We supply feed and transfer axes to a large machine-tool builder, who reopens our prices every year. We need an AC servo motor with a built-in absolute encoder, to drive ballscrews and belt pulleys without gearing.

1. Output: 850 W; 5.39 N m continuous at 1500 rpm, 13.8 N m peak, 3000 rpm at most. Our 200 V three-phase amplifier gives 7.1 A continuous and 17 A peak. No holding brake.
2. Position: 17 bits a turn, absolute, with turns still counted when power is off. The amplifier supplies 5 V, a 3.6 V battery and an RS-485 line.
3. Mounting: 130 mm square flange, 110 h7 pilot 6 mm high, four 9 mm holes on a 145 mm circle. The M8 screws go in from the motor's side.
4. Shaft end: 19 h6 by 40 mm, tip 58 mm before the mounting face, 5 x 5 x 25 key, M5 end hole.
5. Room: at most 180 mm behind the mounting face, and 120 mm from the axis to the top of the connectors. At most 8.5 kg.
6. Shaft load: 490 N across the tip, and 98 N along the shaft either way.
7. Surroundings: air up to 40 °C, no cooling air, coolant and oil splash. IP67 with plugs fitted, shaft opening excepted; splash must still be kept out there.
8. Connectors: MS3102A18-10P for power and MS3102A20-29P for the encoder, both facing up, to suit our cable sets.
9. Service: 20,000 hours without regreasing. A fitter must be able to change the encoder without disturbing the winding or main bearings.
10. Supply: 20,000 a year. This is a middle-priced product; wearing parts and fasteners should be standard, so that we can buy them from several sources.
11. The maker is a motor builder with machining, winding, pressing, grinding and electronics assembly in house, and suppliers for castings, forgings, extrusions, sheet metal, plastics, rubber, powder metal and welded work.

## Design

**What the shaft has to carry**

Stations are millimetres behind the mounting face. The main bearings' centres are at 14 and 102, 88 apart; the tip is 72 before the front one.

- Front bearing: 490 × 160/88 = 891 N. Rear bearing: 490 × 72/88 = 401 N.
- The worst section is the grinding relief behind the 19 mm shaft end, 18.4 across. Bending is 490 × 40 / (π × 18.4³/32) = 32 MPa, with 11 MPa of shear at peak torque. Tripled for the relief's sharp corners, that is √(96² + 3 × 34²) = 113 MPa, against a fatigue limit near 250 for C45.
- Peak torque puts 13,800/9.5 = 1450 N on the key. Over 22.5 × 2.1 mm of flank in the customer's hub, that is 31 MPa.

**Layout within 180 mm**

| Choice | Taken | Alternative, and why it loses |
|---|---|---|
| Motor type | Permanent-magnet rotor | An induction rotor makes its own copper loss, beside the encoder's shaft and with no cooling air |
| Winding | 12 slots, 8 poles, one coil round each tooth | Coils spanning a pole reach about π × 94/8 = 37 mm and cross each other; single-tooth coils stand only 8 mm beyond the stack |
| Body | Extruded frame between two cast brackets | A cast frame 95 mm long needs 95 × tan 1.5° = 2.5 mm of draft a side, and its pores would lie in the wall that grips the stator |
| Bearing seats | Steel sleeves cast into the brackets | A 62 mm seat in aluminium opens by 62 × 10⁻⁵ × 60 K = 0.04 mm when warm, and the ring can creep |
| Encoder | Complete unit on its own bearings | A disc fixed straight to the motor shaft must be centred and calibrated at the motor, which rules out a fitter's exchange |

The order from the front is bearing, stator, bearing, encoder. The housing ends at 115 and the cover at 161. Behind the flange, frame and brackets form a cross with open corners. A 13 mm M8 head reaches in to radius 72.5 − 6.5 = 66, and the frame's corner lies at 64.9.

**Torque against the amplifier's current**

The stack is 50 long with an 81 bore. Rated torque asks for 5.39 / (2 × π/4 × 0.081² × 0.05) = 10.5 kPa of shear at the gap, moderate for still-air cooling. The gap from band to teeth is 0.7.

Each phase has four coils of 32 turns in series. With an estimated 0.93 mWb a pole:

3/√2 × 4 × 128 × 0.00093 × 0.866 × 0.966 = 0.84 N m/A

That gives 6.0 N m at 7.1 A. At 17 A it gives 14.3 N m before saturation, and an estimated 14.0 after it. The back-voltage at 3000 rpm is 0.84/√3 × 314 = 152 V warm and an estimated 160 V cold, below the 200 V supply.

The yoke is 6.84 deep at its thinnest behind a slot: 0.465 mWb / (6.84 × 50 × 0.97 mm²) = 1.40 T. Two magnet rows are staggered by 7.5°, half the 15° cogging period. One core half, turned over, makes the second row. At 3000 rpm a magnet pulls 0.0195 × 0.0365 × 314² = 70 N; glue and an aramid band hold it, the band alone at 8 × 70 / (2π × 0.3 × 25) = 12 MPa, where aramid takes hundreds.

**Getting the heat out**

A phase has 128 turns of 147 mm in 1.12 mm wire: 0.0175 × 18.8 / 0.985 = 0.33 Ω. Copper loss at 110 °C is 3 × 7.1² × 0.33 × 1.35 = 67 W. Potting carries heat from the coil ends. The frame is shrunk on and finned on three sides. The winding should run near 105 °C in 40 °C air, on a mounting plate that takes heat; the insulation is class 155.

The grip is 0.2 on 120, or 0.2/120 × 69,000 = 115 MPa mean in the frame, a little less as the iron gives. About half is left at 95 °C. In a wall 3 thick, some 50 MPa then presses on the stack with 50 × 3/60 = 2.5 MPa, and 2.5 MPa × π × 120 × 50 × 0.1 × 0.06 m still holds 280 N m, against 13.8.

**Bearings, fits and end thrust**

A 6206 locates the rotor in front. The rear 6204 floats, because the aluminium body outgrows the shaft by about 88 × 1.1 × 10⁻⁵ × 60 = 0.06 mm. A wave washer pushes it forward with 130 N, more than the 98 N thrust, so the rotor stays on its front stop.

Spigots js6 in seats JS6 leave at most 0.022 of play, so this fit puts a bearing at most 0.011 off the stator's axis. The bolts draw them home.

**An encoder that can be exchanged**

The hub fits an 8 mm stub with one M4 screw; a pin turns it. A 0.3 mm stainless leaf holds the body against rotation and gives sideways. By estimate, 0.05 of run-out loads the encoder with 6 N. Disc and board are aligned on the bench. Two magnetic latches count turns on the battery. A plastic heat barrier separates the encoder from the rear bracket.

**Pieces, materials and processes**

| Pieces | Material | Process, and what it asks |
|---|---|---|
| Frame | 6063-T6 | Extruded: one constant section; bored, faced, tapped |
| Brackets, retainer, terminal box, encoder cover, encoder body | A380 | Die cast: draft, cored pockets, stock only on machined faces |
| Bearing sleeves | C45 | Turned from tube, cast in, then bored with the spigot or pilot |
| 100 laminations | M400-50A | Stamped in a progressive die, seam welded |
| Rotor core, 2 | Sintered steel | Pressed: straight sides; bore ground |
| Shaft | C45 | Turned, milled, seats ground |
| End insulators; heat barrier | PBT-GF30; PPS-GF40 | Injection moulded: draft, open-and-shut tool |
| Slot liners | PET | Die cut, folded hot |
| Encoder hub; leaf | Brass; 301 stainless | Turned; blanked flat |
| Gaskets | NBR | Die cut from sheet |
| Link and encoder boards | FR4 | Etched |

At 20,000 a year the dies and moulds should repay themselves; the costing must show it.

Bearings, O-rings, lip seal, keys, circlip, screws and receptacles are standard. Magnets, code disc and photodiode array are bought to our specification.

**Sealing and wiring**

O-rings of 1.5 cord close to 1.2 at the frame joints, retainer and heat barrier. Box and cover gaskets are 2 thick and close to 1.5 on hard stops. With sheet 0.2 thin and faces 0.1 out, 0.2 of squeeze remains. A 28 mm lip seal closes the shaft; its lip runs at π × 0.028 × 50 = 4.4 m/s.

Three 1.25 mm² leads run from the link board round the back of the potting and up through a window into the box. The earth lead ends on a bare spot, under a screw that enters the frame. Seven encoder cores lie folded in the cover's tower, with slack to stand the cover 80 off and reach the plug.

**Order of assembly**

1. Insulate, wind, connect and pot the stator. Shrink the frame on, with a pin in the stack's groove to clock it.
2. Fit the terminal box. Solder and tie the power leads while the bore is empty.
3. Build the rotor into the front bracket, guide it in, then close the rear.
4. Fit heat barrier, encoder and cover. Lock the rotor with direct current and store the commutation offset.

To change the encoder, remove four cover screws, the plug, the hub screw and the two M3 screws through the leaf's wings. The offset must then be stored again.

**Check against the brief**

| Need | Verdict |
|---|---|
| 850 W, 5.39 N m at 1500 rpm | 6.0 N m calculated at 7.1 A; temperature to be tested |
| 13.8 N m peak | About 14.0 estimated, thin margin; saturation at 17 A must be computed before release, and the stack lengthened if torque falls short; to be tested |
| 3000 rpm on 200 V | 160 V estimated cold; the winding's inductive drop is still to be added; to be tested |
| 17 bits, turns kept | Disc, turn magnet and wiring provided; the board's latches and other chips are not modelled and must be laid out before release; accuracy and battery counting to be tested |
| Flange, pilot, shaft end, M8 access | Met: 130 flange, 110 h7 × 6 pilot, four 9 mm holes on 145; 19 h6 × 40 end, tip at 58, 5 × 5 × 25 key, M5; 1.1 mm beside the M8 head, 0.6 with the screw hard over |
| 180 deep, 120 high | Met: 161 and 109 |
| 8.5 kg | 7.6 kg budgeted; to be weighed |
| 490 N and 98 N | Met: 113 MPa at the shaft's notch against 250, 130 N preload against 98 |
| IP67, splash at shaft | To be tested |
| Connectors | Met: both types as named, facing up |
| 20,000 h | Front bearing: (19.5/0.98)³ × 10⁶ / (3000 × 60) = 44,000 h from its catalogue rating, with thrust and preload; grease and seal life to be tested |
| Encoder exchange | Met, with the offset stored again |
| 20,000 a year, middle price | Processes suit the volume; not costed, tooling and piece cost to be worked out |
| Standard wearing parts and fasteners | Met for bearings, O-rings, lip seal and screws; missed for the four flat gaskets, which are cut to our own outlines. Before release the two under the receptacles must become stock flange gaskets for shell sizes 18 and 20, with their squeeze worked out afresh; the model still has these two cut to our own outlines. A question to you: may those of box and cover stay die cut from stock NBR sheet, if several cutters can work to our drawing? |

Weak spots still open:

- The cover gasket is clamped over only 1.9 mm beside the tower; the cover's foot needs a wider rim there.
- There is no winding temperature sensor, so the amplifier must limit the load by current. Can its overload trip be set for this winding? If not, a sensor must go in.
- A damaged power receptacle means taking the rotor out to free its leads. Would you allow that? Otherwise they need a joint in the box.
- The shaft and two screws still carry heat to the encoder; its board's temperature has to be calculated.

design.py (build123d, millimetres) builds the pieces and their assembly, and ends with product, the parts list, where each made piece names the folder of its shop programs. Its other words: bodies: what moves as one, the first standing still; joins: how the copies of a body hold; joints: a tree, each at 0 in the pose drawn; cables: drawn only; order: each copy with the way it comes from, and how far; show: about six seconds of the product at work; stands: false if it is held, hung or bolted down; mounted: what a wall, door or bench holds; in_place: wound, tied or threaded where it sits; carries: the load of its use; yearly: how many are made in a year; spec: the ratings, loads, sizes and flows of such a product; drives: what moves each axis; tools: tool points with their payload; tolerances: datums, sizes and fits that matter, by piece. Part 1 of 3:

FILE: design.py
"""AC servo motor, 850 W, 1500 rpm, 130 mm flange, with a 17-bit absolute encoder.

Round pieces are built with Z along the shaft, pointing to the rear, and Y up.
A station (_AT, _FROM, _TO) is a distance behind the mounting face.
"""
from functools import cache
from math import cos, hypot, radians, sin, sqrt, tan

from build123d import *


# Mounting face: 130 flange, pilot 110 h7, four M8 bolts on 145
FLANGE, FLANGE_CORNER, FLANGE_T, EAR_T = 130, 22.5, 12, 7.5
HALF = FLANGE / 2
PILOT_D, PILOT_H = 110, 6
MOUNT_PCD, MOUNT_D, PAD_D, PAD_WEB, PAD_INNER_R, BLEND_R = 145, 9, 19.4, 6, 65, 3
EDGE_BREAK = 0.3  # round the mounting face and its holes

# Stations of the housing
FRAME_FROM, FRAME_TO, BODY_TO, COVER_FROM, COVER_TO = 15, 110, 115, 120, 161
POWER_AT, SIGNAL_AT = 88, 140
BOX_TOP, TOWER_TOP = 86, 65  # above the axis

# Section of frame and brackets: a cross on a circle, with four bolts in a pinwheel
TOP_ARM, SIDE_ARM, ARM_CORNER, BRACKET_R = 40.5, 39, 2, 64
BOLT_R, BOLT_ANGLE, BOLT_HOLE, BOLT_SINK_D, BOLT_SINK = 67, 30, 6.6, 10.5, 8
FIN_COUNT, FIN_PITCH, FIN_T, FIN_ROOT_R, OVER_BOLT = 13, 6.3, 2, 63, 1.6  # the underside has the same fins
CHANNELS, CHANNEL_DEPTH = ((29.4, 33), (35, 38.2)), 9
FLUTE_R, FLUTE_DEPTH, FLUTE_PITCH = 0.6, 0.45, 1.7
FRAME_L = FRAME_TO - FRAME_FROM
WINDOW_W, WINDOW_L, WINDOW_R, WINDOW_AT = 15, 18, 4, 93  # way of the power leads
JIG_HOLE_D, JIG_HOLE_ANGLE = 4, 62

# Casting
STOCK, DRAFT, CORE_DRAFT = 0.5, 1.5, 3
ARM_WALL, ARM_POCKET_R, ARM_POCKET_DEPTH = 2.3, 1.4, 12

# Frame joints
FRONT_SPIGOT_D, REAR_SPIGOT_D, SPIGOT_L = 118, 120, 5
# A transition fit, from 0.022 of play to 0.022 of grip, which the bolts draw home: the spigots alone put both bearings in line with the stator
SEAT_FIT, SPIGOT_FIT = {"size": "JS6", "position": 0.02}, {"size": "js6", "position": 0.02}
FRONT_SPIGOT_WALL, REAR_SPIGOT_WALL = 2.2, 3.5
CORD, CORD_SEAT, CORD_ROOM = 1.5, 1.2, 2.1  # O-rings, squeezed by a fifth
# Box and cover are faced, and screwed down onto stops: sheet 0.2 thin and faces 0.1 out still leave 0.2 of squeeze
GASKET_T, GASKET_GAP, STOP_D, STOP_PLAY = 2, 1.5, 6, 1  # sheet of 40 Shore A

# Shaft end: 19 h6 with a 5 mm parallel key and an M5 end hole
SHAFT_OUT, SHAFT_D, SHAFT_END_L, LAND_D = 58, 19, 40, 28
KEY_W, KEY_L, KEYWAY_DEPTH, KEY_GRIP = 5, 25, 3, 0.02  # the keyway is P9

# Bearings as bore, outside, width and outside of the inner ring
FRONT_BEARING, FRONT_BEARING_AT = (30, 62, 16, 40), 6  # 6206, locates the rotor
REAR_BEARING, REAR_BEARING_AT = (20, 47, 14, 28.6), 95  # 6204, floats
SMALL_BEARING, SMALL_BEARING_AT = (12, 21, 5, 14.9), 123.5  # 6801, two in the encoder
RETAINER_SEAT = 1
FRONT_SLEEVE_FROM, FRONT_SEAT_TO = RETAINER_SEAT + CORD_SEAT, FRONT_BEARING_AT + FRONT_BEARING[2]
FRONT_SLEEVE_D, FRONT_HUB_TO, FRONT_WEB, SHOULDER_D = 66, 25, 4, 56
REAR_SLEEVE_D, REAR_SLEEVE_FROM, REAR_SLEEVE_TO, REGISTER_D = 52, 93, 111, 36
HUB_WALL, RIB_COUNT, RIB_T, RIB_H = 4, 8, 3.4, 5
RING_GRIP, RING_PLAY = 0.012, 0.012  # on the diameter
# The steel sleeves are knurled and cast in, then bored in the bracket's own chucking. Each as bore, outside, length and station
FRONT_SLEEVE = (FRONT_BEARING[1] + RING_PLAY, FRONT_SLEEVE_D, FRONT_SEAT_TO - FRONT_SLEEVE_FROM, FRONT_SLEEVE_FROM)
REAR_SLEEVE = (REAR_BEARING[1] + RING_PLAY, REAR_SLEEVE_D, REAR_SLEEVE_TO - REAR_SLEEVE_FROM, REAR_SLEEVE_FROM)
SLEEVE_EDGE, SLEEVE_STOCK = 0.3, 0.3
SHIM_T, CLIP_T, CLIP_GROOVE_D, CLIP_GROOVE_W = 0.2, 1.5, 28.6, 1.6  # DIN 988, picked for 0.02 to 0.1 of end play; DIN 471

# Retainer and lip seal
RETAINER_D, RETAINER_PCD, RETAINER_SINK = 84, 74, 4.2
SEAL_D, SEAL_W, SEAL_LIP_D, RETAINER_DISH_D = 47, 7, 42, 58
POCKET_R, POCKET_RIB, SCREW_LAND, POCKET_DEPTH = (32, 39), 6, 15, 3
PILOT_RECESS = (46, 51.5)

# Stator: 12 slots
STACK_FROM, SHEET_T, SHEETS = 31, 0.5, 100
STACK_L = SHEETS * SHEET_T
STACK_TO, STACK_MID = STACK_FROM + STACK_L, STACK_FROM + STACK_L / 2
# The frame, warmed to 160 C, is shrunk on with 0.2 of grip: 100 MPa in its wall when cold, and half of the grip is left at 95 C.
# The stack is punched over size by the whole grip, and drawn with half of it
STATOR_D, STATOR_BORE, STATOR_GRIP = 120, 81, 0.2
# An open groove along the stack runs on a pin in the frame, which clocks the leads to their window
STATOR_PIN_D, STATOR_PIN_L, STATOR_PIN_AT, STATOR_PIN_REACH, STATOR_GROOVE = 4, 6, 75, 1.2, (4.3, 1.5)
SLOTS, TOOTH_W, SHOE_AT, YOKE_AT, SLOT_MOUTH, SEAM_D, SEAM_ANGLE = 12, 10, 42, 52.6, 3, 3, 30
SLOT_FLOOR = 52.9  # a flat between the two coils' seats, which keeps the yoke evenly deep
HALF_SLOT = radians(180 / SLOTS)
# One unbroken liner in each slot; it stands out of both ends and lines the mouth, for 2.5 of creepage from wire to steel
LINER_T, LINER_R, LINER_LAP, LINER_LIP_AT = 0.25, 0.3, 2.5, 40.9
LANE = SLOT_MOUTH / 2 - LINER_T  # half the way of the winding needle, which is 2.2 across
INSULATOR_R, INSULATOR_RISE, INSULATOR_PLAY, INSULATOR_DRAFT, CROWN_R = 56.8, 9, 0.05, 0.5, 1
CROWN, BARREL = LINER_LAP + CROWN_R, TOOTH_W / 2 + LINER_T
PEG_D, PEG_L, PEG_R, PEG_ANGLES = 1.6, 2.5, 55.8, (0, 180, 270)  # behind teeth that have no groove, where the flux parts; they fit one way only
PEG_SLOT_W, PEG_FLOAT = PEG_D + 2 * INSULATOR_PLAY, 0.3  # the pegs float in radial slots, which centre the insulator however far it has shrunk
TERMINAL_D, TERMINAL_L, TERMINAL_GRIP, TERMINAL_AT, TERMINAL_FOOT, NOTCH_FLOOR = 1.2, 9, 0.012, (4, 54.8), 2.8, 6.3
COIL_IN, COIL_OUT = SHOE_AT + 2 * LINER_T, YOKE_AT - 2 * LINER_T
COIL_END, TURNS, WIRE_D = 8, 32, 1.12  # four layers of eight turns
LINK_BOARD_AT, LINK_BOARD_R, BOARD_T = STACK_TO + INSULATOR_RISE, (42, INSULATOR_R), 1.6
TERMINAL_HOLE, LEAD_HOLE, LEAD_R, LEAD_ANGLES = 1.5, 1.8, 51.5, {"W": -165, "U": -135, "V": -105}
POTTING_D, POTTING_FROM, POTTING_TO = 115, 21, 94
LEAD_D, CORE_D = 2.4, 0.9  # 1.25 mm2 power leads for 180 C, encoder cores
LEADS_AT, LEAD_LANES, TIE_ANGLES = POTTING_TO + 5.5, (44.5, 47.5, 50.5), (-45, 30)

# Rotor: 8 poles in two staggered rows
POLES, STAGGER, CORE_FLATS, CORE_BORE, CORE_GRIP = 8, 7.5, 68, 32, 0.035
ROW_L, RIBS_D, CORE_EDGE = STACK_L / 2, 74.4, 0.5
CORE_KEY_L, CORE_KEY_AT, CORE_KEYWAY = 45, STACK_MID + 1, (5.1, 2.3)  # DIN 6885, 5 x 5
ROTOR_D, MAGNET_W, MAGNET_PLAY, MAGNET_CROWN_R, BAND_T = 79, 24, 0.15, 21.5, 0.3
BALANCE_PCD, BALANCE_D, BALANCE_L = 50, 5, 7
COLLAR_D, REAR_COLLAR_D, NECK_D, STUB_D, STUB_FROM, STUB_TO = 37, 26, 16, 8, 122, 134
RELIEF_W, RELIEF_DEPTH, END_CENTRE, STUB_CENTRE = 2, 0.3, 6.6, 5
PIN_D, PIN_L, PIN_AT, PIN_FOOT = 1.5, 4, STUB_FROM + 1.1, 1.5  # in line with the core's key; it clocks and turns the encoder's hub

# Encoder cover: a cup with fins every 10 degrees, the long ones ending on a square
CUP_R, CUP_WALL, CUP_DRAFT, COVER_L = 41, 3, 0.8, COVER_TO - COVER_FROM
COVER_FIN_T, COVER_FIN_STEP, SHORT_FIN_R, LONG_FIN_HALF = 2.4, 10, 45, 47.6
FOOT_R, MOUTH_R, FLARE_FROM, FLARE_L = 48.5, 44.5, 6, 6
LUG_OUT, LUG_LONG, LUG_SHORT, LUG_T, LUG_SCREW = 51, 33.5, 23.5, 7, (45, -29)
TOWER_W, TOWER_WALL, TOWER_ROOF, TOWER_HOLE = 38.4, 2.4, 5, 29.5
LEDGE_X, LEDGE_T = 12.2, 8.2  # two ledges keep the receptacle's screw holes blind
TOWER_HOLE_DEPTH = LEDGE_T + 2
BARRIER_T, BARRIER_FLOOR, BARRIER_EDGE = COVER_FROM - BODY_TO - GASKET_GAP, 2.5, 0.6
BARRIER_RING_D, BARRIER_LIP_TO = 88, COVER_FROM + 2  # its O-ring, and the lip that centres the cover
SHELF_R, SHELF_SPAN, SHELF_TO = (26.5, 29), 60, 146  # keeps the harness off the encoder

# Encoder
LEAF_AT, LEAF_T, WING_X, LEAF_SCREW_Y = 121, 0.3, 33, 19.5
LEAF_ARM, LEAF_HOLE, LEAF_WEB, LEAF_POST, LEAF_CORNER = 1.2, 18, (54, 29), 5, (18, 22)
WING_PAD_D, FOOT_D = 8, 6.6
ENCODER_D, ENCODER_PLATE, ENCODER_HUB_D = 48, 3, 26
PRELOAD_SHIM = (17.5, 20.9, 0.5)  # parts the outer rings; a 10 N weight presses the inner rings together while their glue cures
SMALL_BEARINGS = (SMALL_BEARING_AT, SMALL_BEARING_AT + SMALL_BEARING[2] + PRELOAD_SHIM[2])
ENCODER_TO = SMALL_BEARINGS[1] + SMALL_BEARING[2]
DISC_AT, DISC_D, DISC_T, DISC_BORE, TRACK_R, HUB_TO = 136.5, 36, 1, 14, 16, 140
DISC_PLAY = 0.2  # room to centre the disc by its tracks
SPACER_R, SPACER_D, SPACER_L, SPACER_SINK, SPACER_PLAY = 21, 4, 9, 1, 0.05
LAMP_LEAD_R, LAMP_LEGS = 22, (-1.25, 1.25)
HUB_DEPTH, NOTCH_W, NOTCH_DEPTH, BOND_PLAY = STUB_TO - STUB_FROM + 1.5, PIN_D + 0.1, 2, 0.03
BOARD_AT, BOARD_HOLE, SOCKET_Y, CORES, CORE_PITCH, PLUG_GRIP = ENCODER_TO - SPACER_SINK + SPACER_L, 9, 19.8, 7, 1.5, 0.06

# Terminal box
BOX_W, BOX_NOSE, BOX_SHOULDER, BOX_FLOOR, BOX_MOUTH = 39, 26, 8.3, 2.5, 31
BOX_H, BOX_SCREW, BOX_SINK, BOX_LAND = BOX_TOP - HALF - GASKET_GAP, (11.5, 4.5), (6.5, 1.5), (29.5, 31, 3)
EARTH, EARTH_SPOT = (-5.5, 10), (8.5, 0.3)  # the earth screw goes through the box's floor into the frame

# Receptacles to MIL-DTL-5015: MS3102A18-10P (1 1/8-18) and MS3102A20-29P (1 1/4-18); the screws' torque sets their gaskets' squeeze
POWER = dict(flange=35, holes=27, thread=28.6, bore=23.6, barrel=25, back=5, neck=3.4, pin=2.4)
SIGNAL = dict(flange=38, holes=29.4, thread=31.75, bore=26.8, barrel=28.5, back=9, neck=1.6, pin=1.6)
SHELL_T, SHELL_H, SHELL_PITCH, SHELL_BAND, INSERT_H, CUP_L = 3.2, 19, 25.4 / 18, 2.5, 7, 4
SHELL_GASKET_T, SHELL_GASKET_GAP = 1, 0.8

LABEL, LABEL_MARGIN, LABEL_SINK, FILM_T = (26, 36), 1.5, 0.3, 0.2
PLATE, PLATE_AT = (38, 32), 40  # the rating plate

# Metric screws: pitch, clearance hole, head diameter, socket or head height
PITCH = {2: 0.4, 2.5: 0.45, 3: 0.5, 4: 0.7, 5: 0.8, 6: 1}
CLEAR = {2: 2.2, 2.5: 2.7, 3: 3.4, 4: 4.5}
CAP_HEAD = {3: (5.5, 2.5), 4: (7, 3), 6: (10, 5)}
SPRING_WASHER = {3: (5.6, 1), 6: (9.9, 1.6)}  # outside and thickness
LOCK_WASHER = {3: (3.2, 6, 0.4), 4: (4.3, 8, 0.5)}  # bore, outside and thickness
PAN_HEAD = {2: (4, 1.6), 2.5: (5, 2.1), 3: (5.6, 2.4)}
# Tapped holes: thread and its depth
FRAME_TAP, RETAINER_TAP, END_TAP, STUB_TAP = (6, 16), (4, 8.5), (5, 12), (4, 8)
COVER_TAP, WING_TAP, POWER_TAP, SIGNAL_TAP = (3, 9), (3, 6.5), (3, 6.5), (3, 6)
LEAF_TAP, SPACER_TAP = (2.5, 6), (2, 4.5)


def polar(r, angle):
    return (r * cos(radians(angle)), r * sin(radians(angle)))


def lean(height, angle=CORE_DRAFT):
    return height * tan(radians(angle))


def pinwheel(x, y):
    return [(x, y), (-y, x), (-x, -y), (y, -x)]


def corners(x, y):
    return [(x, y), (-x, y), (-x, -y), (x, -y)]


BOLTS = pinwheel(*polar(BOLT_R, BOLT_ANGLE))
MOUNTS = pinwheel(*polar(MOUNT_PCD / 2, 45))
RETAINER_SCREWS = pinwheel(*polar(RETAINER_PCD / 2, 45))
COVER_SCREWS = pinwheel(*LUG_SCREW)
POWER_SCREWS, SIGNAL_SCREWS = (corners(shell["holes"] / 2, shell["holes"] / 2) for shell in (POWER, SIGNAL))
WINGS = [(WING_X, 0), (-WING_X, 0)]
LEAF_SCREWS = [(0, LEAF_SCREW_Y), (0, -LEAF_SCREW_Y)]
SPACERS = [polar(SPACER_R, a) for a in (0, 120, 240)]
TEETH = [k * 360 / SLOTS for k in range(SLOTS)]
SEAMS = pinwheel(*polar(STATOR_D / 2, SEAM_ANGLE))
PEGS = [polar(PEG_R, a) for a in PEG_ANGLES]
KEY_PIN = (0, TERMINAL_AT[1])  # a 25th pin, which clocks the link board
ROWS = (-STAGGER / 2, STAGGER / 2)
# Pins in the order of their letters, clockwise from the key
POWER_PINS = [(4, 4), (4, -4), (-4, -4), (-4, 4)]
SIGNAL_PINS = [polar(9.2, 90 - k * 360 / 11) for k in range(11)] + [polar(4.6, 90 - k * 72) for k in range(5)] + [(0, 0)]


def section(*points, plane=Plane.XZ):
    """A closed outline through (r, z); a third number rounds that corner."""
    with BuildSketch(plane) as sketch:
        Polygon(*[p[:2] for p in points], align=None)
        for p in points:
            if len(p) == 3:
                fillet(sketch.vertices().sort_by_distance(p[:2])[0], p[2])
    return sketch.sketch


def ring(bore, outside, start, end, edge=0):
    """The section of a ring, its four edges chamfered."""
    a, b, c = bore / 2, outside / 2, edge
    if not c:
        return section((a, start), (b, start), (b, end), (a, end))
    return section((a + c, start), (b - c, start), (b, start + c), (b, end - c), (b - c, end), (a + c, end), (a, end - c), (a, start + c))


def drilled_depth(d, depth):
    return depth + 2 * PITCH[d]


def tapped_hole(d, depth):
    """A blind thread that goes down from z = 0, with its core hole and the drill's point."""
    core, end = (d - PITCH[d]) / 2, drilled_depth(d, depth)
    with BuildPart() as hole:
        revolve(section((0, 0), (d / 2, 0), (d / 2, -depth), (core, -depth), (core, -end), (0, -end - core * tan(radians(20)))), Axis.Z)
    return hole.part


def core_pin(d, depth):
    """A cast hole that goes down from z = 0."""
    with BuildPart() as pin:
        revolve(section((0, 0), (d / 2, 0), (d / 2 - lean(depth), -depth, 0.8), (0, -depth)), Axis.Z)
    return pin.part


def cross(round_r, corner):
    """Outline of frame and brackets: the corners are left open for the mounting bolts."""
    with BuildSketch() as sketch:
        RectangleRounded(FLANGE, 2 * SIDE_ARM, corner)
        RectangleRounded(2 * TOP_ARM, FLANGE, corner)
        Circle(round_r)
    return sketch.sketch


def cover_foot(grow=0, tower=True):
    """Outline of the cover's foot, its gasket and the heat barrier: four lugs in a pinwheel."""
    with BuildSketch() as sketch:
        for turn in range(0, 360, 90):
            short = TOWER_W / 4 if turn == 90 else LUG_SHORT  # the upper lug ends in the tower
            with Locations(Rot(0, 0, turn) * Pos((LUG_OUT + grow) / 2, (short - LUG_LONG) / 2)):
                RectangleRounded(LUG_OUT + grow, LUG_LONG + short + 2 * grow, 3.2)
        Circle(FOOT_R + grow)
        fillet([v for v in sketch.vertices() if abs(hypot(v.X, v.Y) - FOOT_R - grow) < 1e-4 and (abs(v.X) > TOWER_W / 2 or v.Y < 0)], BLEND_R - grow)
        if tower:
            with Locations((0, TOWER_TOP / 2)):
                RectangleRounded(TOWER_W + 2 * lean(COVER_L, CUP_DRAFT) + 2 * grow, TOWER_TOP, 1.5)
    return sketch.sketch


# ---------------------------------------------------------------- housing

@cache
def frame_section():
    """The extrusion: fins on three sides, a flat top with two channels at each edge, fluted corners."""
    gap = FIN_PITCH - FIN_T
    with BuildSketch() as sketch:
        add(cross(HALF - 0.1, 0.8))
        for k in range(FIN_COUNT - 1):
            y = (k + 1 - FIN_COUNT / 2) * FIN_PITCH
            over_bolt = y + gap / 2 > polar(BOLT_R, BOLT_ANGLE)[1] - BOLT_SINK_D / 2
            root = HALF - OVER_BOLT if over_bolt else sqrt(FIN_ROOT_R**2 - (abs(y) - gap / 4) ** 2)
            with PolarLocations(0, 3, start_angle=180, angular_range=270):
                with Locations((root, y)):
                    RectangleRounded(FLANGE / 4, gap, 1, align=(Align.MIN, Align.CENTER), mode=Mode.SUBTRACT)
        for side, depth in ((-1, OVER_BOLT), (1, CHANNEL_DEPTH)):
            for start, end in CHANNELS:
                with Locations((side * (start + end) / 2, HALF - depth)):
                    RectangleRounded(end - start, FLANGE / 4, 0.8, align=(Align.CENTER, Align.MIN), mode=Mode.SUBTRACT)
        tips = [v for v in sketch.vertices() if abs(max(abs(v.X), abs(v.Y)) - HALF) < 1e-6 and min(abs(v.X), abs(v.Y)) < CHANNELS[1][0] + 2]
        fillet(tips, 0.5)
        proud = FLUTE_R - FLUTE_DEPTH
        flutes = [(HALF - (k + 1.1) * FLUTE_PITCH, SIDE_ARM + proud) for k in range(7)]
        flutes += [(TOP_ARM + proud, HALF - (k + 1.1) * FLUTE_PITCH) for k in range(7)]
        flutes += [polar(HALF - 0.1 + proud, 44.2 + (k - 4) * 1.4) for k in range(9)]
        with Locations(*[p for x, y in flutes for p in corners(x, y)]):
            Circle(FLUTE_R, mode=Mode.SUBTRACT)
    return sketch.sketch


def frame_bore():
    """(r, z) from the front: O-ring room, spigot seat, the stack's shoulder, stator seat, O-ring room."""
    front, rear, shoulder = FRONT_SPIGOT_D / 2, STATOR_D / 2, STACK_FROM - FRAME_FROM
    return [(front + CORD_SEAT + 0.3, 0), (front + CORD_SEAT, 0.3), (front + CORD_SEAT, CORD_ROOM), (front + 0.3, CORD_ROOM), (front, CORD_ROOM + 0.3),
            (front, shoulder), (rear, shoulder), (rear, FRAME_L - CORD_ROOM - 0.3), (rear + 0.3, FRAME_L - CORD_ROOM),
            (rear + CORD_SEAT, FRAME_L - CORD_ROOM), (rear + CORD_SEAT, FRAME_L - 0.3), (rear + CORD_SEAT + 0.3, FRAME_L)]


def make_frame():
    top = Plane((0, HALF, -FRAME_FROM), x_dir=(1, 0, 0), z_dir=(0, 1, 0))
    with BuildPart() as frame:
        extrude(frame_section(), FRAME_L, dir=(0, 0, 1))
        revolve(section((0, 0), *frame_bore(), (0, FRAME_L)), Axis.Z, mode=Mode.SUBTRACT)
        with Locations(*[Location((x, y, z), (turn, 0, 0)) for x, y in BOLTS for z, turn in ((0, 180), (FRAME_L, 0))]):
            add(tapped_hole(*FRAME_TAP), mode=Mode.SUBTRACT)
        with BuildSketch(top):
            with Locations((0, -WINDOW_AT)):
                RectangleRounded(WINDOW_W, WINDOW_L, WINDOW_R)
            with Locations(*[(x, y - POWER_AT) for x, y in corners(*BOX_SCREW)]):
                Circle(3 / 2)
            with Locations((0, -STATOR_PIN_AT)):
                Circle(STATOR_PIN_D / 2)
            with Locations((EARTH[0], EARTH[1] - POWER_AT)):
                Circle(4 / 2)
        extrude(amount=-10, mode=Mode.SUBTRACT)
    return frame.part


def spigot(d, way):
    """(r, z) of a bracket's turned spigot with its lead-in, from the joint face at z = 0."""
    r = d / 2
    return [(r, 0), (r, way * (SPIGOT_L - 0.8)), (r - 0.5, way * SPIGOT_L)]


def arm_pocket(y):
    """The room between the spigot and the side of an arm, as far as y."""
    with BuildSketch() as sketch:
        Polygon((0, 0), (HALF - ARM_WALL, 0), (HALF - ARM_WALL, y), (0, y), align=None)
        Circle(FRONT_SPIGOT_D / 2 + ARM_WALL, mode=Mode.SUBTRACT)
        offset(amount=-ARM_POCKET_R)
        offset(amount=ARM_POCKET_R)
    return sketch.sketch


def bolt_pads():
    """The seats of the four mounting bolts, each blended into the arms beside it."""
    (x, y), root = MOUNTS[0], SIDE_ARM - 2
    with BuildSketch() as sketch:
        with PolarLocations(0, 4):
            with BuildSketch(mode=Mode.PRIVATE) as pad:
                Polygon((x + PAD_WEB, y), (x, y + PAD_WEB), (root, y + PAD_WEB), (root, root), (x + PAD_WEB, root), align=None)
                with Locations((x, y)):
                    Circle(PAD_D / 2)
                fillet([v for v in pad.vertices() if abs(hypot(v.X - x, v.Y - y) - PAD_D / 2) < 1e-4 and abs(max(v.X, v.Y) - x - PAD_WEB) < 1e-4], BLEND_R)
                Circle(PAD_INNER_R, mode=Mode.SUBTRACT)  # a cored slot between seat and body keeps the casting's wall even
            add(pad.sketch)
    return sketch.sketch


def sleeve_room(sleeve, origin=0):
    """The section of a cast-in sleeve as it stands in the die, with stock in its bore."""
    bore, outside, length, start = sleeve
    return ring(bore - 2 * SLEEVE_STOCK, outside, start - origin, start + length - origin)


def sleeve_bore(sleeve, origin=0):
    """(r, z) from the front: the lead-in and the bearing's seat, H6."""
    bore, _, length, start = sleeve
    return [(bore / 2 + SLEEVE_EDGE, start - origin), (bore / 2, start + SLEEVE_EDGE - origin), (bore / 2, start + length - origin)]


@cache
def front_bracket_casting():
    pilot, hub, bore, rim = PILOT_D / 2 + STOCK, FRONT_SLEEVE_D / 2 + HUB_WALL, FRONT_SLEEVE_D / 2 - STOCK, FRONT_SPIGOT_D / 2 - FRONT_SPIGOT_WALL
    pin = FRONT_SLEEVE[0] / 2 - SLEEVE_STOCK
    nose, seat, end, recess = -PILOT_H - STOCK, RETAINER_SEAT - STOCK, FRAME_FROM + SPIGOT_L + STOCK, RETAINER_D / 2 - STOCK
    inner, outer = PILOT_RECESS
    with BuildPart() as casting:
        with BuildSketch(Plane.XY.offset(-STOCK)):
            RectangleRounded(FLANGE, FLANGE, FLANGE_CORNER)
        extrude(amount=EAR_T + STOCK, taper=DRAFT)
        with BuildSketch(Plane.XY.offset(-STOCK)):
            add(cross(BRACKET_R - 0.5, ARM_CORNER))
        extrude(amount=FRAME_FROM + 2 * STOCK, taper=DRAFT)
        with BuildSketch(Plane.XY.offset(EAR_T)):
            add(bolt_pads())
        extrude(amount=FLANGE_T - EAR_T, taper=2 * CORE_DRAFT)
        with BuildSketch(Plane.XY.offset(EAR_T)):
            with Locations(*BOLTS):
                Circle(BOLT_SINK_D / 2 + 1.2)
        extrude(amount=BOLT_SINK + 2 - EAR_T, taper=CORE_DRAFT)
        revolve(section((0, nose), (pilot, nose), (pilot + lean(PILOT_H), -STOCK), (FRONT_SPIGOT_D / 2 + 2 * STOCK, FRAME_FROM - STOCK),
                        (FRONT_SPIGOT_D / 2 + STOCK, end), (0, end)), Axis.Z)
        revolve(section((0, end), (0, FRONT_WEB), (rim - lean(end - FRONT_WEB, 1.5), FRONT_WEB, 0.8), (rim, end)), Axis.Z, mode=Mode.SUBTRACT)
        revolve(section((0, 0), (hub + 3, 0), (hub + 3, FRONT_WEB), (hub + lean(FRONT_HUB_TO - FRONT_WEB, 2), FRONT_WEB, 1.5), (hub, FRONT_HUB_TO, 1), (0, FRONT_HUB_TO)), Axis.Z)
        with BuildSketch(Plane.XY.offset(FRONT_WEB - 1)):  # ribs
            with PolarLocations((hub + rim) / 2, RIB_COUNT):
                Rectangle(rim - hub + 2, RIB_T + 0.6)
        extrude(amount=RIB_H + 4, taper=CORE_DRAFT)
        with BuildSketch(Plane.XY.offset(FRONT_WEB - 1)):
            with Locations(*RETAINER_SCREWS):
                Circle(4.6)
        extrude(amount=RIB_H + 5, taper=CORE_DRAFT)
        with Locations(*[Location((x, y, -STOCK), (180, 0, 0)) for x, y in BOLTS]):
            add(core_pin(BOLT_SINK_D - 2 * STOCK, BOLT_SINK), mode=Mode.SUBTRACT)
        with Locations(*[(x, y, FLANGE_T) for x, y in MOUNTS]):
            add(core_pin(MOUNT_D - STOCK, FLANGE_T - 1), mode=Mode.SUBTRACT)
        with BuildSketch(Plane.XY.offset(FRAME_FROM + STOCK)):  # the arms are cored beside the spigot
            with PolarLocations(0, 4):
                add(arm_pocket(BOLTS[0][1] - BOLT_SINK_D / 2 - ARM_WALL))
                add(arm_pocket(ARM_WALL - SIDE_ARM))
        extrude(amount=-ARM_POCKET_DEPTH, taper=CORE_DRAFT, mode=Mode.SUBTRACT)
        revolve(section((inner - 0.5, nose), (outer + 0.5, nose), (outer, -STOCK - 1, 1), (inner, -STOCK - 1, 1)), Axis.Z, mode=Mode.SUBTRACT)
        revolve(section((0, nose), (recess, nose), (recess - lean(seat - nose, 4), seat, 0.8), (bore, seat), (bore - 0.2, FRONT_SLEEVE_FROM), (pin, FRONT_SLEEVE_FROM),
                        (pin, FRONT_SEAT_TO - STOCK), (SHOULDER_D / 2 + 0.4, FRONT_SEAT_TO - STOCK), (SHOULDER_D / 2, FRONT_HUB_TO), (0, FRONT_HUB_TO)), Axis.Z, mode=Mode.SUBTRACT)
        revolve(sleeve_room(FRONT_SLEEVE), Axis.Z, mode=Mode.SUBTRACT)
    return casting.part


def front_bracket_bore():
    """(r, z) from the front: the retainer's recess, then the O-ring's room before the sleeve."""
    recess, seat = RETAINER_D / 2 + 0.3, FRONT_SLEEVE_D / 2
    return [(recess + 0.5, -PILOT_H), (recess, 0.5 - PILOT_H), (recess, RETAINER_SEAT), (seat + 0.3, RETAINER_SEAT), (seat, RETAINER_SEAT + 0.5), (seat, FRONT_SLEEVE_FROM)]


def make_front_bracket():
    far, pilot, end = FLANGE, PILOT_D / 2, FRAME_FROM + SPIGOT_L
    with BuildPart() as bracket:
        add(front_bracket_casting())
        revolve(section((far, 0), (pilot, 0), (pilot, 0.5 - PILOT_H), (pilot - 0.5, -PILOT_H), *front_bracket_bore(), (FRONT_SLEEVE_D / 2, FRONT_SEAT_TO), (0, FRONT_SEAT_TO),
                        (0, -far), (far, -far)), Axis.Z, mode=Mode.SUBTRACT)
        revolve(section((far, FRAME_FROM), *[(r, FRAME_FROM + z) for r, z in spigot(FRONT_SPIGOT_D, 1)], (pilot - 5, end), (pilot - 5, far), (far, far)), Axis.Z, mode=Mode.SUBTRACT)
        with Locations(*MOUNTS):
            Hole(MOUNT_D / 2)
        with Locations(*[Location((x, y, 0), (180, 0, 0)) for x, y in BOLTS]):
            CounterBoreHole(BOLT_HOLE / 2, BOLT_SINK_D / 2, BOLT_SINK)
        face = bracket.faces().filter_by(Plane.XY).filter_by_position(Axis.Z, -0.01, 0.01).sort_by(SortBy.AREA)[-1]
        chamfer([edge for edge in face.edges() if edge.center().length > pilot + 1], EDGE_BREAK)
        with Locations(*[Location((x, y, RETAINER_SEAT), (180, 0, 0)) for x, y in RETAINER_SCREWS]):
            add(tapped_hole(*RETAINER_TAP), mode=Mode.SUBTRACT)
    return bracket.part


@cache
def retainer_casting():
    rim, nose, back, seal = RETAINER_D / 2 + STOCK, FRONT_BEARING[1] / 2 + STOCK, RETAINER_SEAT + STOCK, SEAL_D / 2 - STOCK
    end, lip, dish = FRONT_BEARING_AT - SHIM_T + STOCK, SEAL_W - PILOT_H + 0.5 - STOCK, RETAINER_DISH_D / 2
    with BuildPart() as casting:
        revolve(section((seal, 0.5 - PILOT_H), (dish - 0.5, 0.5 - PILOT_H), (dish, -PILOT_H), (rim - lean(back + PILOT_H, 2), -PILOT_H), (rim, back),
                        (nose + 0.3, back, 0.8), (nose, end), (SHOULDER_D / 2 - 1.5, end), (SHOULDER_D / 2 - 2, 3.5, 0.8), (SEAL_LIP_D / 2, 3.5),
                        (SEAL_LIP_D / 2 + 0.3, lip), (seal - lean(SEAL_W, 4), lip)), Axis.Z)
        with BuildSketch(Plane.XY.offset(-PILOT_H)) as pockets:
            Circle(POCKET_R[1])
            Circle(POCKET_R[0], mode=Mode.SUBTRACT)
            for turn, width in ((0, POCKET_RIB), (90, POCKET_RIB), (45, SCREW_LAND), (135, SCREW_LAND)):
                Rectangle(RETAINER_D, width, rotation=turn, mode=Mode.SUBTRACT)
            fillet(pockets.vertices(), 1.5)
        extrude(amount=POCKET_DEPTH, taper=10, mode=Mode.SUBTRACT)
    return casting.part


def retainer_bore():
    """(r, z) from the front: the lip seal's seat, 47 H8."""
    r, face = SEAL_D / 2, 0.5 - PILOT_H
    return [(r + 0.3, face), (r, face + 0.8), (r, face + SEAL_W)]


def retainer_rim():
    r = RETAINER_D / 2
    return [(r - 0.5, -PILOT_H), (r, 0.5 - PILOT_H), (r, RETAINER_SEAT)]


def retainer_nose():
    """(r, z) of the nose that enters the sleeve and clamps the bearing's outer ring."""
    r, end = FRONT_BEARING[1] / 2 - 0.02, FRONT_BEARING_AT - SHIM_T
    return [(r, RETAINER_SEAT), (r, end - 0.4), (r - 0.4, end)]


def make_retainer():
    far, end = RETAINER_D, FRONT_BEARING_AT - SHIM_T
    with BuildPart() as retainer:
        add(retainer_casting())
        revolve(section((0, 0.5 - PILOT_H), *retainer_bore(), (0, retainer_bore()[-1][1])), Axis.Z, mode=Mode.SUBTRACT)
        revolve(section((far, -PILOT_H), *retainer_rim(), *retainer_nose(), (0, end), (0, far), (far, far)), Axis.Z, mode=Mode.SUBTRACT)
        with Locations(*[Location((x, y, -PILOT_H), (180, 0, 0)) for x, y in RETAINER_SCREWS]):
            CounterBoreHole(CLEAR[4] / 2, 7.5 / 2, RETAINER_SINK)
    return retainer.part


@cache
def rear_bracket_casting():
    """z = 0 is the face that lies on the frame."""
    back, hub, bore, rim = BODY_TO - FRAME_TO, REAR_SLEEVE_D / 2 + HUB_WALL, REAR_SLEEVE[0] / 2 - SLEEVE_STOCK, REAR_SPIGOT_D / 2 - REAR_SPIGOT_WALL
    nose, floor, end = REAR_SLEEVE_FROM - FRAME_TO, REAR_SLEEVE_TO - FRAME_TO - STOCK, -SPIGOT_L - STOCK
    with BuildPart() as casting:
        with BuildSketch(Plane.XY.offset(-STOCK)):
            add(cross(BRACKET_R, ARM_CORNER))
        extrude(amount=back + STOCK, taper=2)
        fillet(casting.edges().group_by(Axis.Z)[-1], 0.6)
        with BuildSketch(Plane.XY.offset(back)):  # stock on the heat barrier's seat
            add(cover_foot(1))
            Rectangle(FLANGE, FLANGE - 3, mode=Mode.INTERSECT)
        extrude(amount=STOCK)
        revolve(section((0, nose), (hub, nose, 1), (hub + lean(-nose, 2), -STOCK, 1.5), (rim - 0.5, -STOCK, 1.5), (rim, end), (REAR_SPIGOT_D / 2 + STOCK, end),
                        (REAR_SPIGOT_D / 2 + 2 * STOCK, -STOCK, 1), (BRACKET_R - 1, -STOCK), (BRACKET_R - 1, 1), (0, 1)), Axis.Z)
        with BuildSketch(Plane.YX):  # ribs and bosses
            with PolarLocations((hub + rim) / 2, RIB_COUNT, start_angle=180 / RIB_COUNT):
                Rectangle(rim - hub + 2, RIB_T)
        extrude(amount=RIB_H - 0.5, taper=CORE_DRAFT)
        for spots, d, height in ((COVER_SCREWS, 7.5, 8), (WINGS, 8, 5.5)):
            with Locations(*[Location((x, y, 0), (180, 0, 0)) for x, y in spots]):
                Cone(d / 2, d / 2 - lean(height), height, align=(Align.CENTER, Align.CENTER, Align.MIN))
        register = REGISTER_D / 2 - STOCK
        revolve(section((0, nose), (bore, nose), (bore, floor), (register, floor), (register - 0.4, back + STOCK), (0, back + STOCK)), Axis.Z, mode=Mode.SUBTRACT)
        revolve(sleeve_room(REAR_SLEEVE, FRAME_TO), Axis.Z, mode=Mode.SUBTRACT)
        with Locations((*polar(BOLT_R, JIG_HOLE_ANGLE), back)):
            Cone(JIG_HOLE_D / 2 - 0.3, JIG_HOLE_D / 2, 3, align=(Align.CENTER, Align.CENTER, Align.MAX), mode=Mode.SUBTRACT)
    return casting.part


def make_rear_bracket():
    far, back, inside = FLANGE, BODY_TO - FRAME_TO, REAR_SPIGOT_D / 2 - REAR_SPIGOT_WALL - 0.5
    with BuildPart() as bracket:
        add(rear_bracket_casting())
        revolve(section((far, 0), *spigot(REAR_SPIGOT_D, -1), (inside, -SPIGOT_L), (inside, -far), (far, -far)), Axis.Z, mode=Mode.SUBTRACT)
        revolve(ring(0, REAR_SLEEVE_D, REAR_SLEEVE_FROM - FRAME_TO, REAR_SLEEVE_TO - FRAME_TO), Axis.Z, mode=Mode.SUBTRACT)
        split(bisect_by=Plane.XY.offset(back), keep=Keep.BOTTOM)
        Hole(REGISTER_D / 2)
        with Locations(*BOLTS):
            Hole(BOLT_HOLE / 2)
        for spots, tap in ((COVER_SCREWS, COVER_TAP), (WINGS, WING_TAP)):
            with Locations(*[(x, y, back) for x, y in spots]):
                add(tapped_hole(*tap), mode=Mode.SUBTRACT)
    return bracket.part


def bearing_sleeve(sizes):
    """z = 0 is its mouth."""
    _, outside, length, start = sizes
    with BuildPart() as sleeve:
        revolve(section(*sleeve_bore(sizes, start), (outside / 2, length), (outside / 2, 0)), Axis.Z)
    return sleeve.part


def make_front_sleeve():
    return bearing_sleeve(FRONT_SLEEVE)


def make_rear_sleeve():
    return bearing_sleeve(REAR_SLEEVE)


def box_foot(grow=0):
    with BuildSketch() as sketch:
        with Locations((0, (BOX_NOSE - BOX_W / 2) / 2)):
            RectangleRounded(BOX_W + 2 * grow, BOX_W / 2 + BOX_NOSE + 2 * grow, 2.5 + grow)
    return sketch.sketch


def box_land(grow=0):
    """The box stands on this land. It is faced and left bare, like its seat on the frame: it earths the box and sets the gasket's squeeze."""
    with BuildSketch() as sketch:
        RectangleRounded(BOX_LAND[0] + 2 * grow, BOX_LAND[1] + 2 * grow, BOX_LAND[2] + grow)
    return sketch.sketch


@cache
def terminal_box_casting():
    """Z up from the frame, Y toward the flange."""
    top = BOX_W / 2 - lean(BOX_H, 1.2)
    with BuildPart() as casting:
        extrude(box_foot(), BOX_H, taper=1.2)
        extrude(box_foot(), -STOCK)
        with BuildSketch(Plane.XY.offset(-STOCK)):
            add(box_land(STOCK))
        extrude(amount=-GASKET_GAP, taper=2 * CORE_DRAFT)
        slope = (BOX_NOSE - top) / (BOX_H - BOX_SHOULDER)
        extrude(section((top, BOX_H), (BOX_NOSE + slope, BOX_SHOULDER - 1), (BOX_NOSE + slope, BOX_H), plane=Plane.YZ), BOX_W, both=True, mode=Mode.SUBTRACT)
        with BuildSketch(Plane.XY.offset(BOX_H)) as mouth:
            Rectangle(BOX_MOUTH, BOX_MOUTH)
            with Locations(*corners(POWER["holes"] / 2 + 1.5, POWER["holes"] / 2 + 1.5)):
                RectangleRounded(9.6, 9.6, 3.3, mode=Mode.SUBTRACT)
            fillet([v for v in mouth.vertices() if max(abs(v.X), abs(v.Y)) > BOX_MOUTH / 2 - 0.01], 1.6)
        extrude(amount=BOX_FLOOR - BOX_H, taper=2.3, mode=Mode.SUBTRACT)
        fillet(casting.edges().filter_by_position(Axis.Z, BOX_FLOOR - 0.01, BOX_FLOOR + 0.01), 0.8)
        for z, length in ((-STOCK, 6.4), (BOX_SHOULDER - 1, 5.4), (BOX_H - 5.5, 1.8)):  # cored from below
            with BuildSketch(Plane.XY.offset(z)):
                with Locations((0, BOX_MOUTH / 2 + 1.8 + lean(z, 3.5) + length / 2)):
                    RectangleRounded(BOX_W - 5 - 2 * lean(z, 3.5), length, 0.8)
        loft(ruled=True, mode=Mode.SUBTRACT)
        with BuildSketch(Plane.XY.offset(BOX_FLOOR)):
            with Locations((0, POWER_AT - WINDOW_AT)):
                RectangleRounded(WINDOW_W, WINDOW_L, WINDOW_R)
        extrude(amount=-BOX_FLOOR - GASKET_GAP - STOCK, taper=6, mode=Mode.SUBTRACT)  # narrower than the frame's window, whose edges it hides
    return casting.part


def make_terminal_box():
    with BuildPart() as box:
        add(terminal_box_casting())
        with BuildSketch():
            add(box_foot(1))
            add(box_land(), mode=Mode.SUBTRACT)
        extrude(amount=-GASKET_GAP, mode=Mode.SUBTRACT)
        split(bisect_by=Plane.XY.offset(-GASKET_GAP))
        for spots, d, (sink_d, sink) in ((corners(*BOX_SCREW), 3, BOX_SINK), ([EARTH], 4, EARTH_SPOT)):
            with Locations(*[(x, y, BOX_FLOOR) for x, y in spots]):
                CounterBoreHole(CLEAR[d] / 2, sink_d / 2, sink)
        with Locations(*[(x, y, BOX_H) for x, y in POWER_SCREWS]):
            add(tapped_hole(*POWER_TAP), mode=Mode.SUBTRACT)
    return box.part


def cover_fins():
    """Angle and tip radius of each fin at the cover's back; the tower takes the place of the upper ones."""
    for angle in range(140 - COVER_FIN_STEP, 420, COVER_FIN_STEP):
        off_side = abs((angle + 45) % 90 - 45)
        yield angle, LONG_FIN_HALF / cos(radians(off_side)) if off_side <= 20 else SHORT_FIN_R


@cache
def encoder_cover_casting():
    """z = 0 is the face that lies on the gasket."""
    grow, roof, deep = lean(COVER_L, CUP_DRAFT), TOWER_TOP + STOCK, COVER_L - CUP_WALL
    with BuildPart() as casting:
        with BuildSketch() as outline:
            Circle(CUP_R + grow)
            for angle, tip in cover_fins():
                with Locations(Rot(0, 0, angle) * Pos(tip + grow - 8, 0)):
                    SlotOverall(16, COVER_FIN_T + 2 * grow)
            with Locations((0, (roof + grow) / 2)):
                RectangleRounded(TOWER_W + 2 * grow, roof + grow, 1.6)
            for at_tower, r in ((True, BLEND_R), (False, 0.8)):
                roots = [v for v in outline.vertices() if abs(hypot(v.X, v.Y) - CUP_R - grow) < 1e-4]
                fillet([v for v in roots if (v.Y > 0 and abs(v.X) < TOWER_W / 2 + BLEND_R) == at_tower], r)
        extrude(amount=COVER_L, taper=CUP_DRAFT)
        fillet(casting.edges().group_by(Axis.Z)[-1], 0.8)
        with BuildSketch(Plane.XY.offset(COVER_L)):  # the label's recess
            RectangleRounded(*[side + 2 * LABEL_MARGIN for side in LABEL], 1)
        extrude(amount=-LABEL_SINK, taper=30, mode=Mode.SUBTRACT)
        with BuildPart() as lugs:
            extrude(cover_foot(tower=False), LUG_T, taper=2)
            fillet(lugs.edges().group_by(Axis.Z)[-1], 0.8)
        revolve(section((0, FLARE_FROM), (FOOT_R - 0.6, FLARE_FROM), (CUP_R - 1, FLARE_FROM + FLARE_L + 2), (0, FLARE_FROM + FLARE_L + 2)), Axis.Z)
        inside = CUP_R - CUP_WALL + 0.4
        revolve(section((0, 0), (MOUTH_R, 0), (MOUTH_R - 0.3, FLARE_FROM - 1.5), (inside + lean(deep - 10, 1.6), 10), (inside, deep, 1.5), (0, deep)), Axis.Z, mode=Mode.SUBTRACT)
        with BuildSketch() as room:
            for width, roof_t in ((TOWER_W - 2 * TOWER_WALL + 2 * lean(deep, 1.6), LEDGE_T), (2 * LEDGE_X, TOWER_ROOF)):
                Rectangle(width, TOWER_TOP - roof_t, align=(Align.CENTER, Align.MIN))
            fillet(room.vertices().filter_by(lambda v: v.Y > 1 and (abs(v.X) > LEDGE_X + 1 or v.Y > TOWER_TOP - LEDGE_T + 1)), 1.6)
            fillet(room.vertices().filter_by(lambda v: abs(abs(v.X) - LEDGE_X) + abs(v.Y - TOWER_TOP + LEDGE_T) < 0.01), 0.5)
        extrude(amount=deep, taper=1.6, mode=Mode.SUBTRACT)
        extrude(casting.faces().sort_by(Axis.Z)[0], STOCK)  # stock on the gasket face
    return casting.part


def make_encoder_cover():
    roof = Plane((0, TOWER_TOP, SIGNAL_AT - COVER_FROM), x_dir=(1, 0, 0), z_dir=(0, 1, 0))
    with BuildPart() as cover:
        add(encoder_cover_casting())
        split(bisect_by=Plane.XY)
        split(bisect_by=roof, keep=Keep.BOTTOM)
        with BuildSketch(roof):
            Circle(TOWER_HOLE / 2)
        extrude(amount=-TOWER_HOLE_DEPTH, mode=Mode.SUBTRACT)
        with Locations(*[roof.location * Pos(x, y) for x, y in SIGNAL_SCREWS]):
            add(tapped_hole(*SIGNAL_TAP), mode=Mode.SUBTRACT)
        with Locations(*COVER_SCREWS):
            Hole(CLEAR[3] / 2)
    return cover.part


def make_heat_barrier():
    """Lies on the rear bracket, centres the cover, and carries the encoder's leaf and the slack of its harness."""
    lip, post, groove, collar = MOUTH_R - 0.3, LEAF_AT - BODY_TO, BARRIER_RING_D / 2 + CORD / 2, REGISTER_D / 2 - 0.1
    top = BARRIER_LIP_TO - BODY_TO
    with BuildPart() as barrier:
        extrude(cover_foot(BARRIER_EDGE), BARRIER_T, taper=1.5)
        revolve(section((0, BARRIER_T), (lip, BARRIER_T), (lip - 0.1, top - 0.5), (lip - 0.6, top), (0, top)), Axis.Z)
        revolve(section((0, BARRIER_FLOOR), (lip - 2.5, BARRIER_FLOOR, 1), (lip - 2.2, top), (0, top)), Axis.Z, mode=Mode.SUBTRACT)
        revolve(section((collar - 2, 0), (collar - 1.8, -3), (collar - 0.5, -3), (collar - 0.05, -2.5), (collar, 0)), Axis.Z)
        revolve(section((groove - 1.15, 0), (groove + 1.15, 0), (groove + 1.05, CORD_SEAT), (groove - 1.05, CORD_SEAT)), Axis.Z, mode=Mode.SUBTRACT)
        with Locations(*[(x, y, BARRIER_FLOOR) for x, y in WINGS]):
            Cone(WING_PAD_D / 2, WING_PAD_D / 2 - 0.2, post - BARRIER_FLOOR, align=(Align.CENTER, Align.CENTER, Align.MIN))
        with Locations(*[(x, y, BARRIER_T) for x, y in COVER_SCREWS]):  # stops for the cover's lugs
            Cone(STOP_D / 2, STOP_D / 2 - 0.1, GASKET_GAP, align=(Align.CENTER, Align.CENTER, Align.MIN))
        with BuildSketch(Plane.XY.offset(BARRIER_FLOOR)):
            with BuildLine(mode=Mode.PRIVATE):
                middle = CenterArc((0, 0), sum(SHELF_R) / 2, 90 - SHELF_SPAN / 2, SHELF_SPAN)
            SlotArc(middle, SHELF_R[1] - SHELF_R[0])
        extrude(amount=SHELF_TO - BODY_TO - BARRIER_FLOOR, taper=0.8)
        floor = barrier.faces().filter_by(Plane.XY).filter_by_position(Axis.Z, BARRIER_FLOOR - 0.01, BARRIER_FLOOR + 0.01)[0]
        fillet([edge for root in floor.inner_wires() for edge in root.edges()], 0.8)
        with BuildSketch():  # cored under the tower
            with Locations((0, (FOOT_R + TOWER_TOP) / 2 - 1)):
                RectangleRounded(TOWER_W - 8, 11, 2)
        extrude(amount=BARRIER_T - BARRIER_FLOOR, taper=CORE_DRAFT, mode=Mode.SUBTRACT)
        for spots, d in (([(0, 0)], NECK_D + 2), (WINGS + COVER_SCREWS, CLEAR[3])):
            with Locations(*spots):
                Cone(d / 2, d / 2 + lean(post, 1), post, align=(Align.CENTER, Align.CENTER, Align.MIN), mode=Mode.SUBTRACT)
    return barrier.part


# ---------------------------------------------------------------- gaskets and labels

def make_cover_gasket():
    with BuildPart() as gasket:
        with BuildSketch():
            add(cover_foot(BARRIER_EDGE - 0.2))
            Circle(MOUTH_R, mode=Mode.SUBTRACT)
            RectangleRounded(TOWER_W - 2 * TOWER_WALL, TOWER_TOP - TOWER_ROOF, 2, align=(Align.CENTER, Align.MIN), mode=Mode.SUBTRACT)
            with Locations(*COVER_SCREWS):
                Circle((STOP_D + STOP_PLAY) / 2, mode=Mode.SUBTRACT)
        extrude(amount=GASKET_T)
    return gasket.part

def make_box_gasket():
    with BuildPart() as gasket:
        with BuildSketch():
            add(box_foot(1))
            add(box_land(STOP_PLAY / 2), mode=Mode.SUBTRACT)
        extrude(amount=GASKET_T)
    return gasket.part


def receptacle_gasket(shell):
    with BuildPart() as gasket:
        with BuildSketch():
            RectangleRounded(shell["holes"] + 9.6, shell["holes"] + 9.6, 3)
            Circle(shell["barrel"] / 2 + 0.2, mode=Mode.SUBTRACT)
            with Locations(*corners(shell["holes"] / 2, shell["holes"] / 2)):
                Circle(3.2 / 2, mode=Mode.SUBTRACT)
        extrude(amount=SHELL_GASKET_T)
    return gasket.part


def make_power_gasket():
    return receptacle_gasket(POWER)


def make_signal_gasket():
    return receptacle_gasket(SIGNAL)


def film(size):
    with BuildPart() as label:
        with BuildSketch():
            RectangleRounded(*size, 0.6)
        extrude(amount=FILM_T)
    return label.part


def make_warning_label():
    return film(LABEL)


def make_rating_plate():
    return film(PLATE)


# ---------------------------------------------------------------- stator

def slot_outline(start=STATOR_BORE / 2 - 2, inset=0):
    """(x, y, corner radius) round the slot that lies on +X, or so far inside it; its mouth begins at x = start."""
    def beside_tooth(u, v):
        return (u * cos(HALF_SLOT) + v * sin(HALF_SLOT), u * sin(HALF_SLOT) - v * cos(HALF_SLOT))
    mouth, shoe, flank, yoke, r = SLOT_MOUTH / 2 - inset, SHOE_AT + inset, TOOTH_W / 2 + inset, YOKE_AT - inset, LINER_R + LINER_T - inset
    floor = SLOT_FLOOR - inset
    side = [(start, mouth), ((shoe - mouth * sin(HALF_SLOT)) / cos(HALF_SLOT), mouth, LINER_R + inset), (*beside_tooth(shoe, flank), r), (*beside_tooth(yoke, flank), r),
            (floor, (yoke - floor * cos(HALF_SLOT)) / sin(HALF_SLOT), r)]
    return [*side, *[(x, -y, *corner) for x, y, *corner in reversed(side)]]


def stator_groove():
    with BuildSketch() as sketch:
        with Locations((0, STATOR_D / 2)):
            RectangleRounded(STATOR_GROOVE[0], 2 * STATOR_GROOVE[1], 0.3)
    return sketch.sketch


@cache
def lamination_face():
    """Teeth on the axes. Four grooves for the weld seams, the groove for the stator's pin and three slots for pegs each lie behind a tooth of their own."""
    with BuildSketch() as sketch:
        Circle((STATOR_D + STATOR_GRIP / 2) / 2)
        Circle(STATOR_BORE / 2, mode=Mode.SUBTRACT)
        with PolarLocations(0, SLOTS, start_angle=180 / SLOTS):
            add(section(*slot_outline(), plane=Plane.XY), mode=Mode.SUBTRACT)
        with Locations(*SEAMS):
            Circle(SEAM_D / 2, mode=Mode.SUBTRACT)
        with Locations(*[Rot(0, 0, angle) * Pos(PEG_R, 0) for angle in PEG_ANGLES]):
            SlotCenterToCenter(2 * PEG_FLOAT, PEG_SLOT_W, mode=Mode.SUBTRACT)
        add(stator_groove(), mode=Mode.SUBTRACT)
    return sketch.sketch


def make_lamination():
    with BuildPart() as lamination:
        extrude(lamination_face(), SHEET_T, dir=(0, 0, 1))
    return lamination.part


def make_slot_liner():
    """Lies in the slot on +X; z = 0 is its front end."""
    with BuildPart() as liner:
        extrude(section(*slot_outline(LINER_LIP_AT), *slot_outline(LINER_LIP_AT, LINER_T)[::-1], plane=Plane.XY), STACK_L + 2 * LINER_LAP, dir=(0, 0, 1))
    return liner.part


def beside_lane(u, lane=LANE):
    """Half the width that a pole may take at the distance u from the axis."""
    return u * tan(HALF_SLOT) - lane / cos(HALF_SLOT)


def terminals(tooth):
    """The pins for the start and the end of the coil on the tooth at that angle."""
    return [tuple(Vector(TERMINAL_AT[1], side * TERMINAL_AT[0]).rotate(Axis.Z, tooth))[:2] for side in (-1, 1)]


TERMINALS = [*[p for tooth in TEETH for p in terminals(tooth)], KEY_PIN]


def make_end_insulator():
    """One moulding for both ends of the stack: a crown and a cheek for each tooth, and a wall that holds the terminal pins. z = 0 is the end of the stack."""
    near, far, half, mouth = SHOE_AT - INSULATOR_PLAY, YOKE_AT + INSULATOR_PLAY, TOOTH_W / 2 - INSULATOR_PLAY, SLOT_MOUTH / 2 + INSULATOR_PLAY
    cheek = [(u, side * beside_lane(u, mouth), *corner) for u, side, *corner in ((LINER_LIP_AT, -1), (near, -1, LINER_R), (near, 1, LINER_R), (LINER_LIP_AT, 1))]
    with BuildPart(mode=Mode.PRIVATE) as crown:
        extrude(section((-half, 0), (half, 0), (half, CROWN, CROWN_R), (-half, CROWN, CROWN_R), plane=Plane.YZ.offset(near - 0.5)), far - near + 1, dir=(1, 0, 0))
    with BuildPart() as insulator:
        with BuildSketch():
            Circle(INSULATOR_R)
            RegularPolygon(far, SLOTS, major_radius=False, rotation=180 / SLOTS, mode=Mode.SUBTRACT)
            with PolarLocations(0, SLOTS):
                add(section(*cheek, plane=Plane.XY))
        extrude(amount=INSULATOR_RISE, taper=INSULATOR_DRAFT)
        with PolarLocations(0, SLOTS):
            add(crown.part)
        with BuildSketch(Plane.XY.offset(NOTCH_FLOOR)):  # room for the wire round the pins
            with PolarLocations(TERMINAL_AT[1], SLOTS):
                Rectangle(6, 2 * TERMINAL_AT[0] + 4.4)
        extrude(amount=INSULATOR_RISE, taper=-CORE_DRAFT, mode=Mode.SUBTRACT)
        with Locations(*[(x, y, NOTCH_FLOOR) for x, y in TERMINALS]):
            Hole((TERMINAL_D - TERMINAL_GRIP) / 2, NOTCH_FLOOR - TERMINAL_FOOT)
        with Locations(*PEGS):
            Cone(PEG_D / 2 - 0.15, PEG_D / 2, PEG_L, align=(Align.CENTER, Align.CENTER, Align.MAX))
    return insulator.part


def make_terminal_pin():
    """Its barbs hold it in the insulator; they are left out"""
    with BuildPart() as pin:
        r = TERMINAL_D / 2
        revolve(section((0, 0), (r - 0.2, 0), (r, 0.3), (r, TERMINAL_L - 0.5), (r - 0.3, TERMINAL_L), (0, TERMINAL_L)), Axis.Z)
    return pin.part


def make_coil():
    """The winder wraps its start and its end round two pins; z = 0 is the middle of the stack. The layers of wire are one solid"""
    wraps = [(side * TERMINAL_AT[0], TERMINAL_AT[1], STACK_L / 2 + NOTCH_FLOOR + 0.1) for side in (-1, 1)]
    with BuildPart() as coil:
        for u in (COIL_IN, COIL_OUT):
            with BuildSketch(Plane.XZ.offset(-u)):
                RectangleRounded(2 * beside_lane(u), STACK_L + 2 * COIL_END, 6)
        loft(ruled=True)
        with BuildSketch():
            RegularPolygon(SLOT_FLOOR - LINER_T, SLOTS, major_radius=False)
        extrude(amount=STACK_L, both=True, mode=Mode.INTERSECT)
        with BuildSketch(Plane.XZ):
            RectangleRounded(2 * BARREL, STACK_L + 2 * CROWN, CROWN_R)
        extrude(amount=-STATOR_D, mode=Mode.SUBTRACT)
        with Locations(*wraps):
            Box(WIRE_D, 3, WIRE_D, align=(Align.CENTER, Align.MAX, Align.MIN))
            Cylinder(TERMINAL_D / 2 + WIRE_D, 2 * WIRE_D, align=(Align.CENTER, Align.CENTER, Align.MIN))
            Cylinder(TERMINAL_D / 2 + 0.02, 2 * WIRE_D, align=(Align.CENTER, Align.CENTER, Align.MIN), mode=Mode.SUBTRACT)
    return coil.part


def make_link_board():
    """Joins four coils a phase in series, and the phases in star."""
    with BuildPart() as board:
        with BuildSketch():
            Circle(LINK_BOARD_R[1])
            Circle(LINK_BOARD_R[0], mode=Mode.SUBTRACT)
            with Locations(*TERMINALS):
                Circle(TERMINAL_HOLE / 2, mode=Mode.SUBTRACT)
            with Locations(*[polar(LEAD_R, a) for a in LEAD_ANGLES.values()]):
                Circle(LEAD_HOLE / 2, mode=Mode.SUBTRACT)
        extrude(amount=BOARD_T)
    return board.part
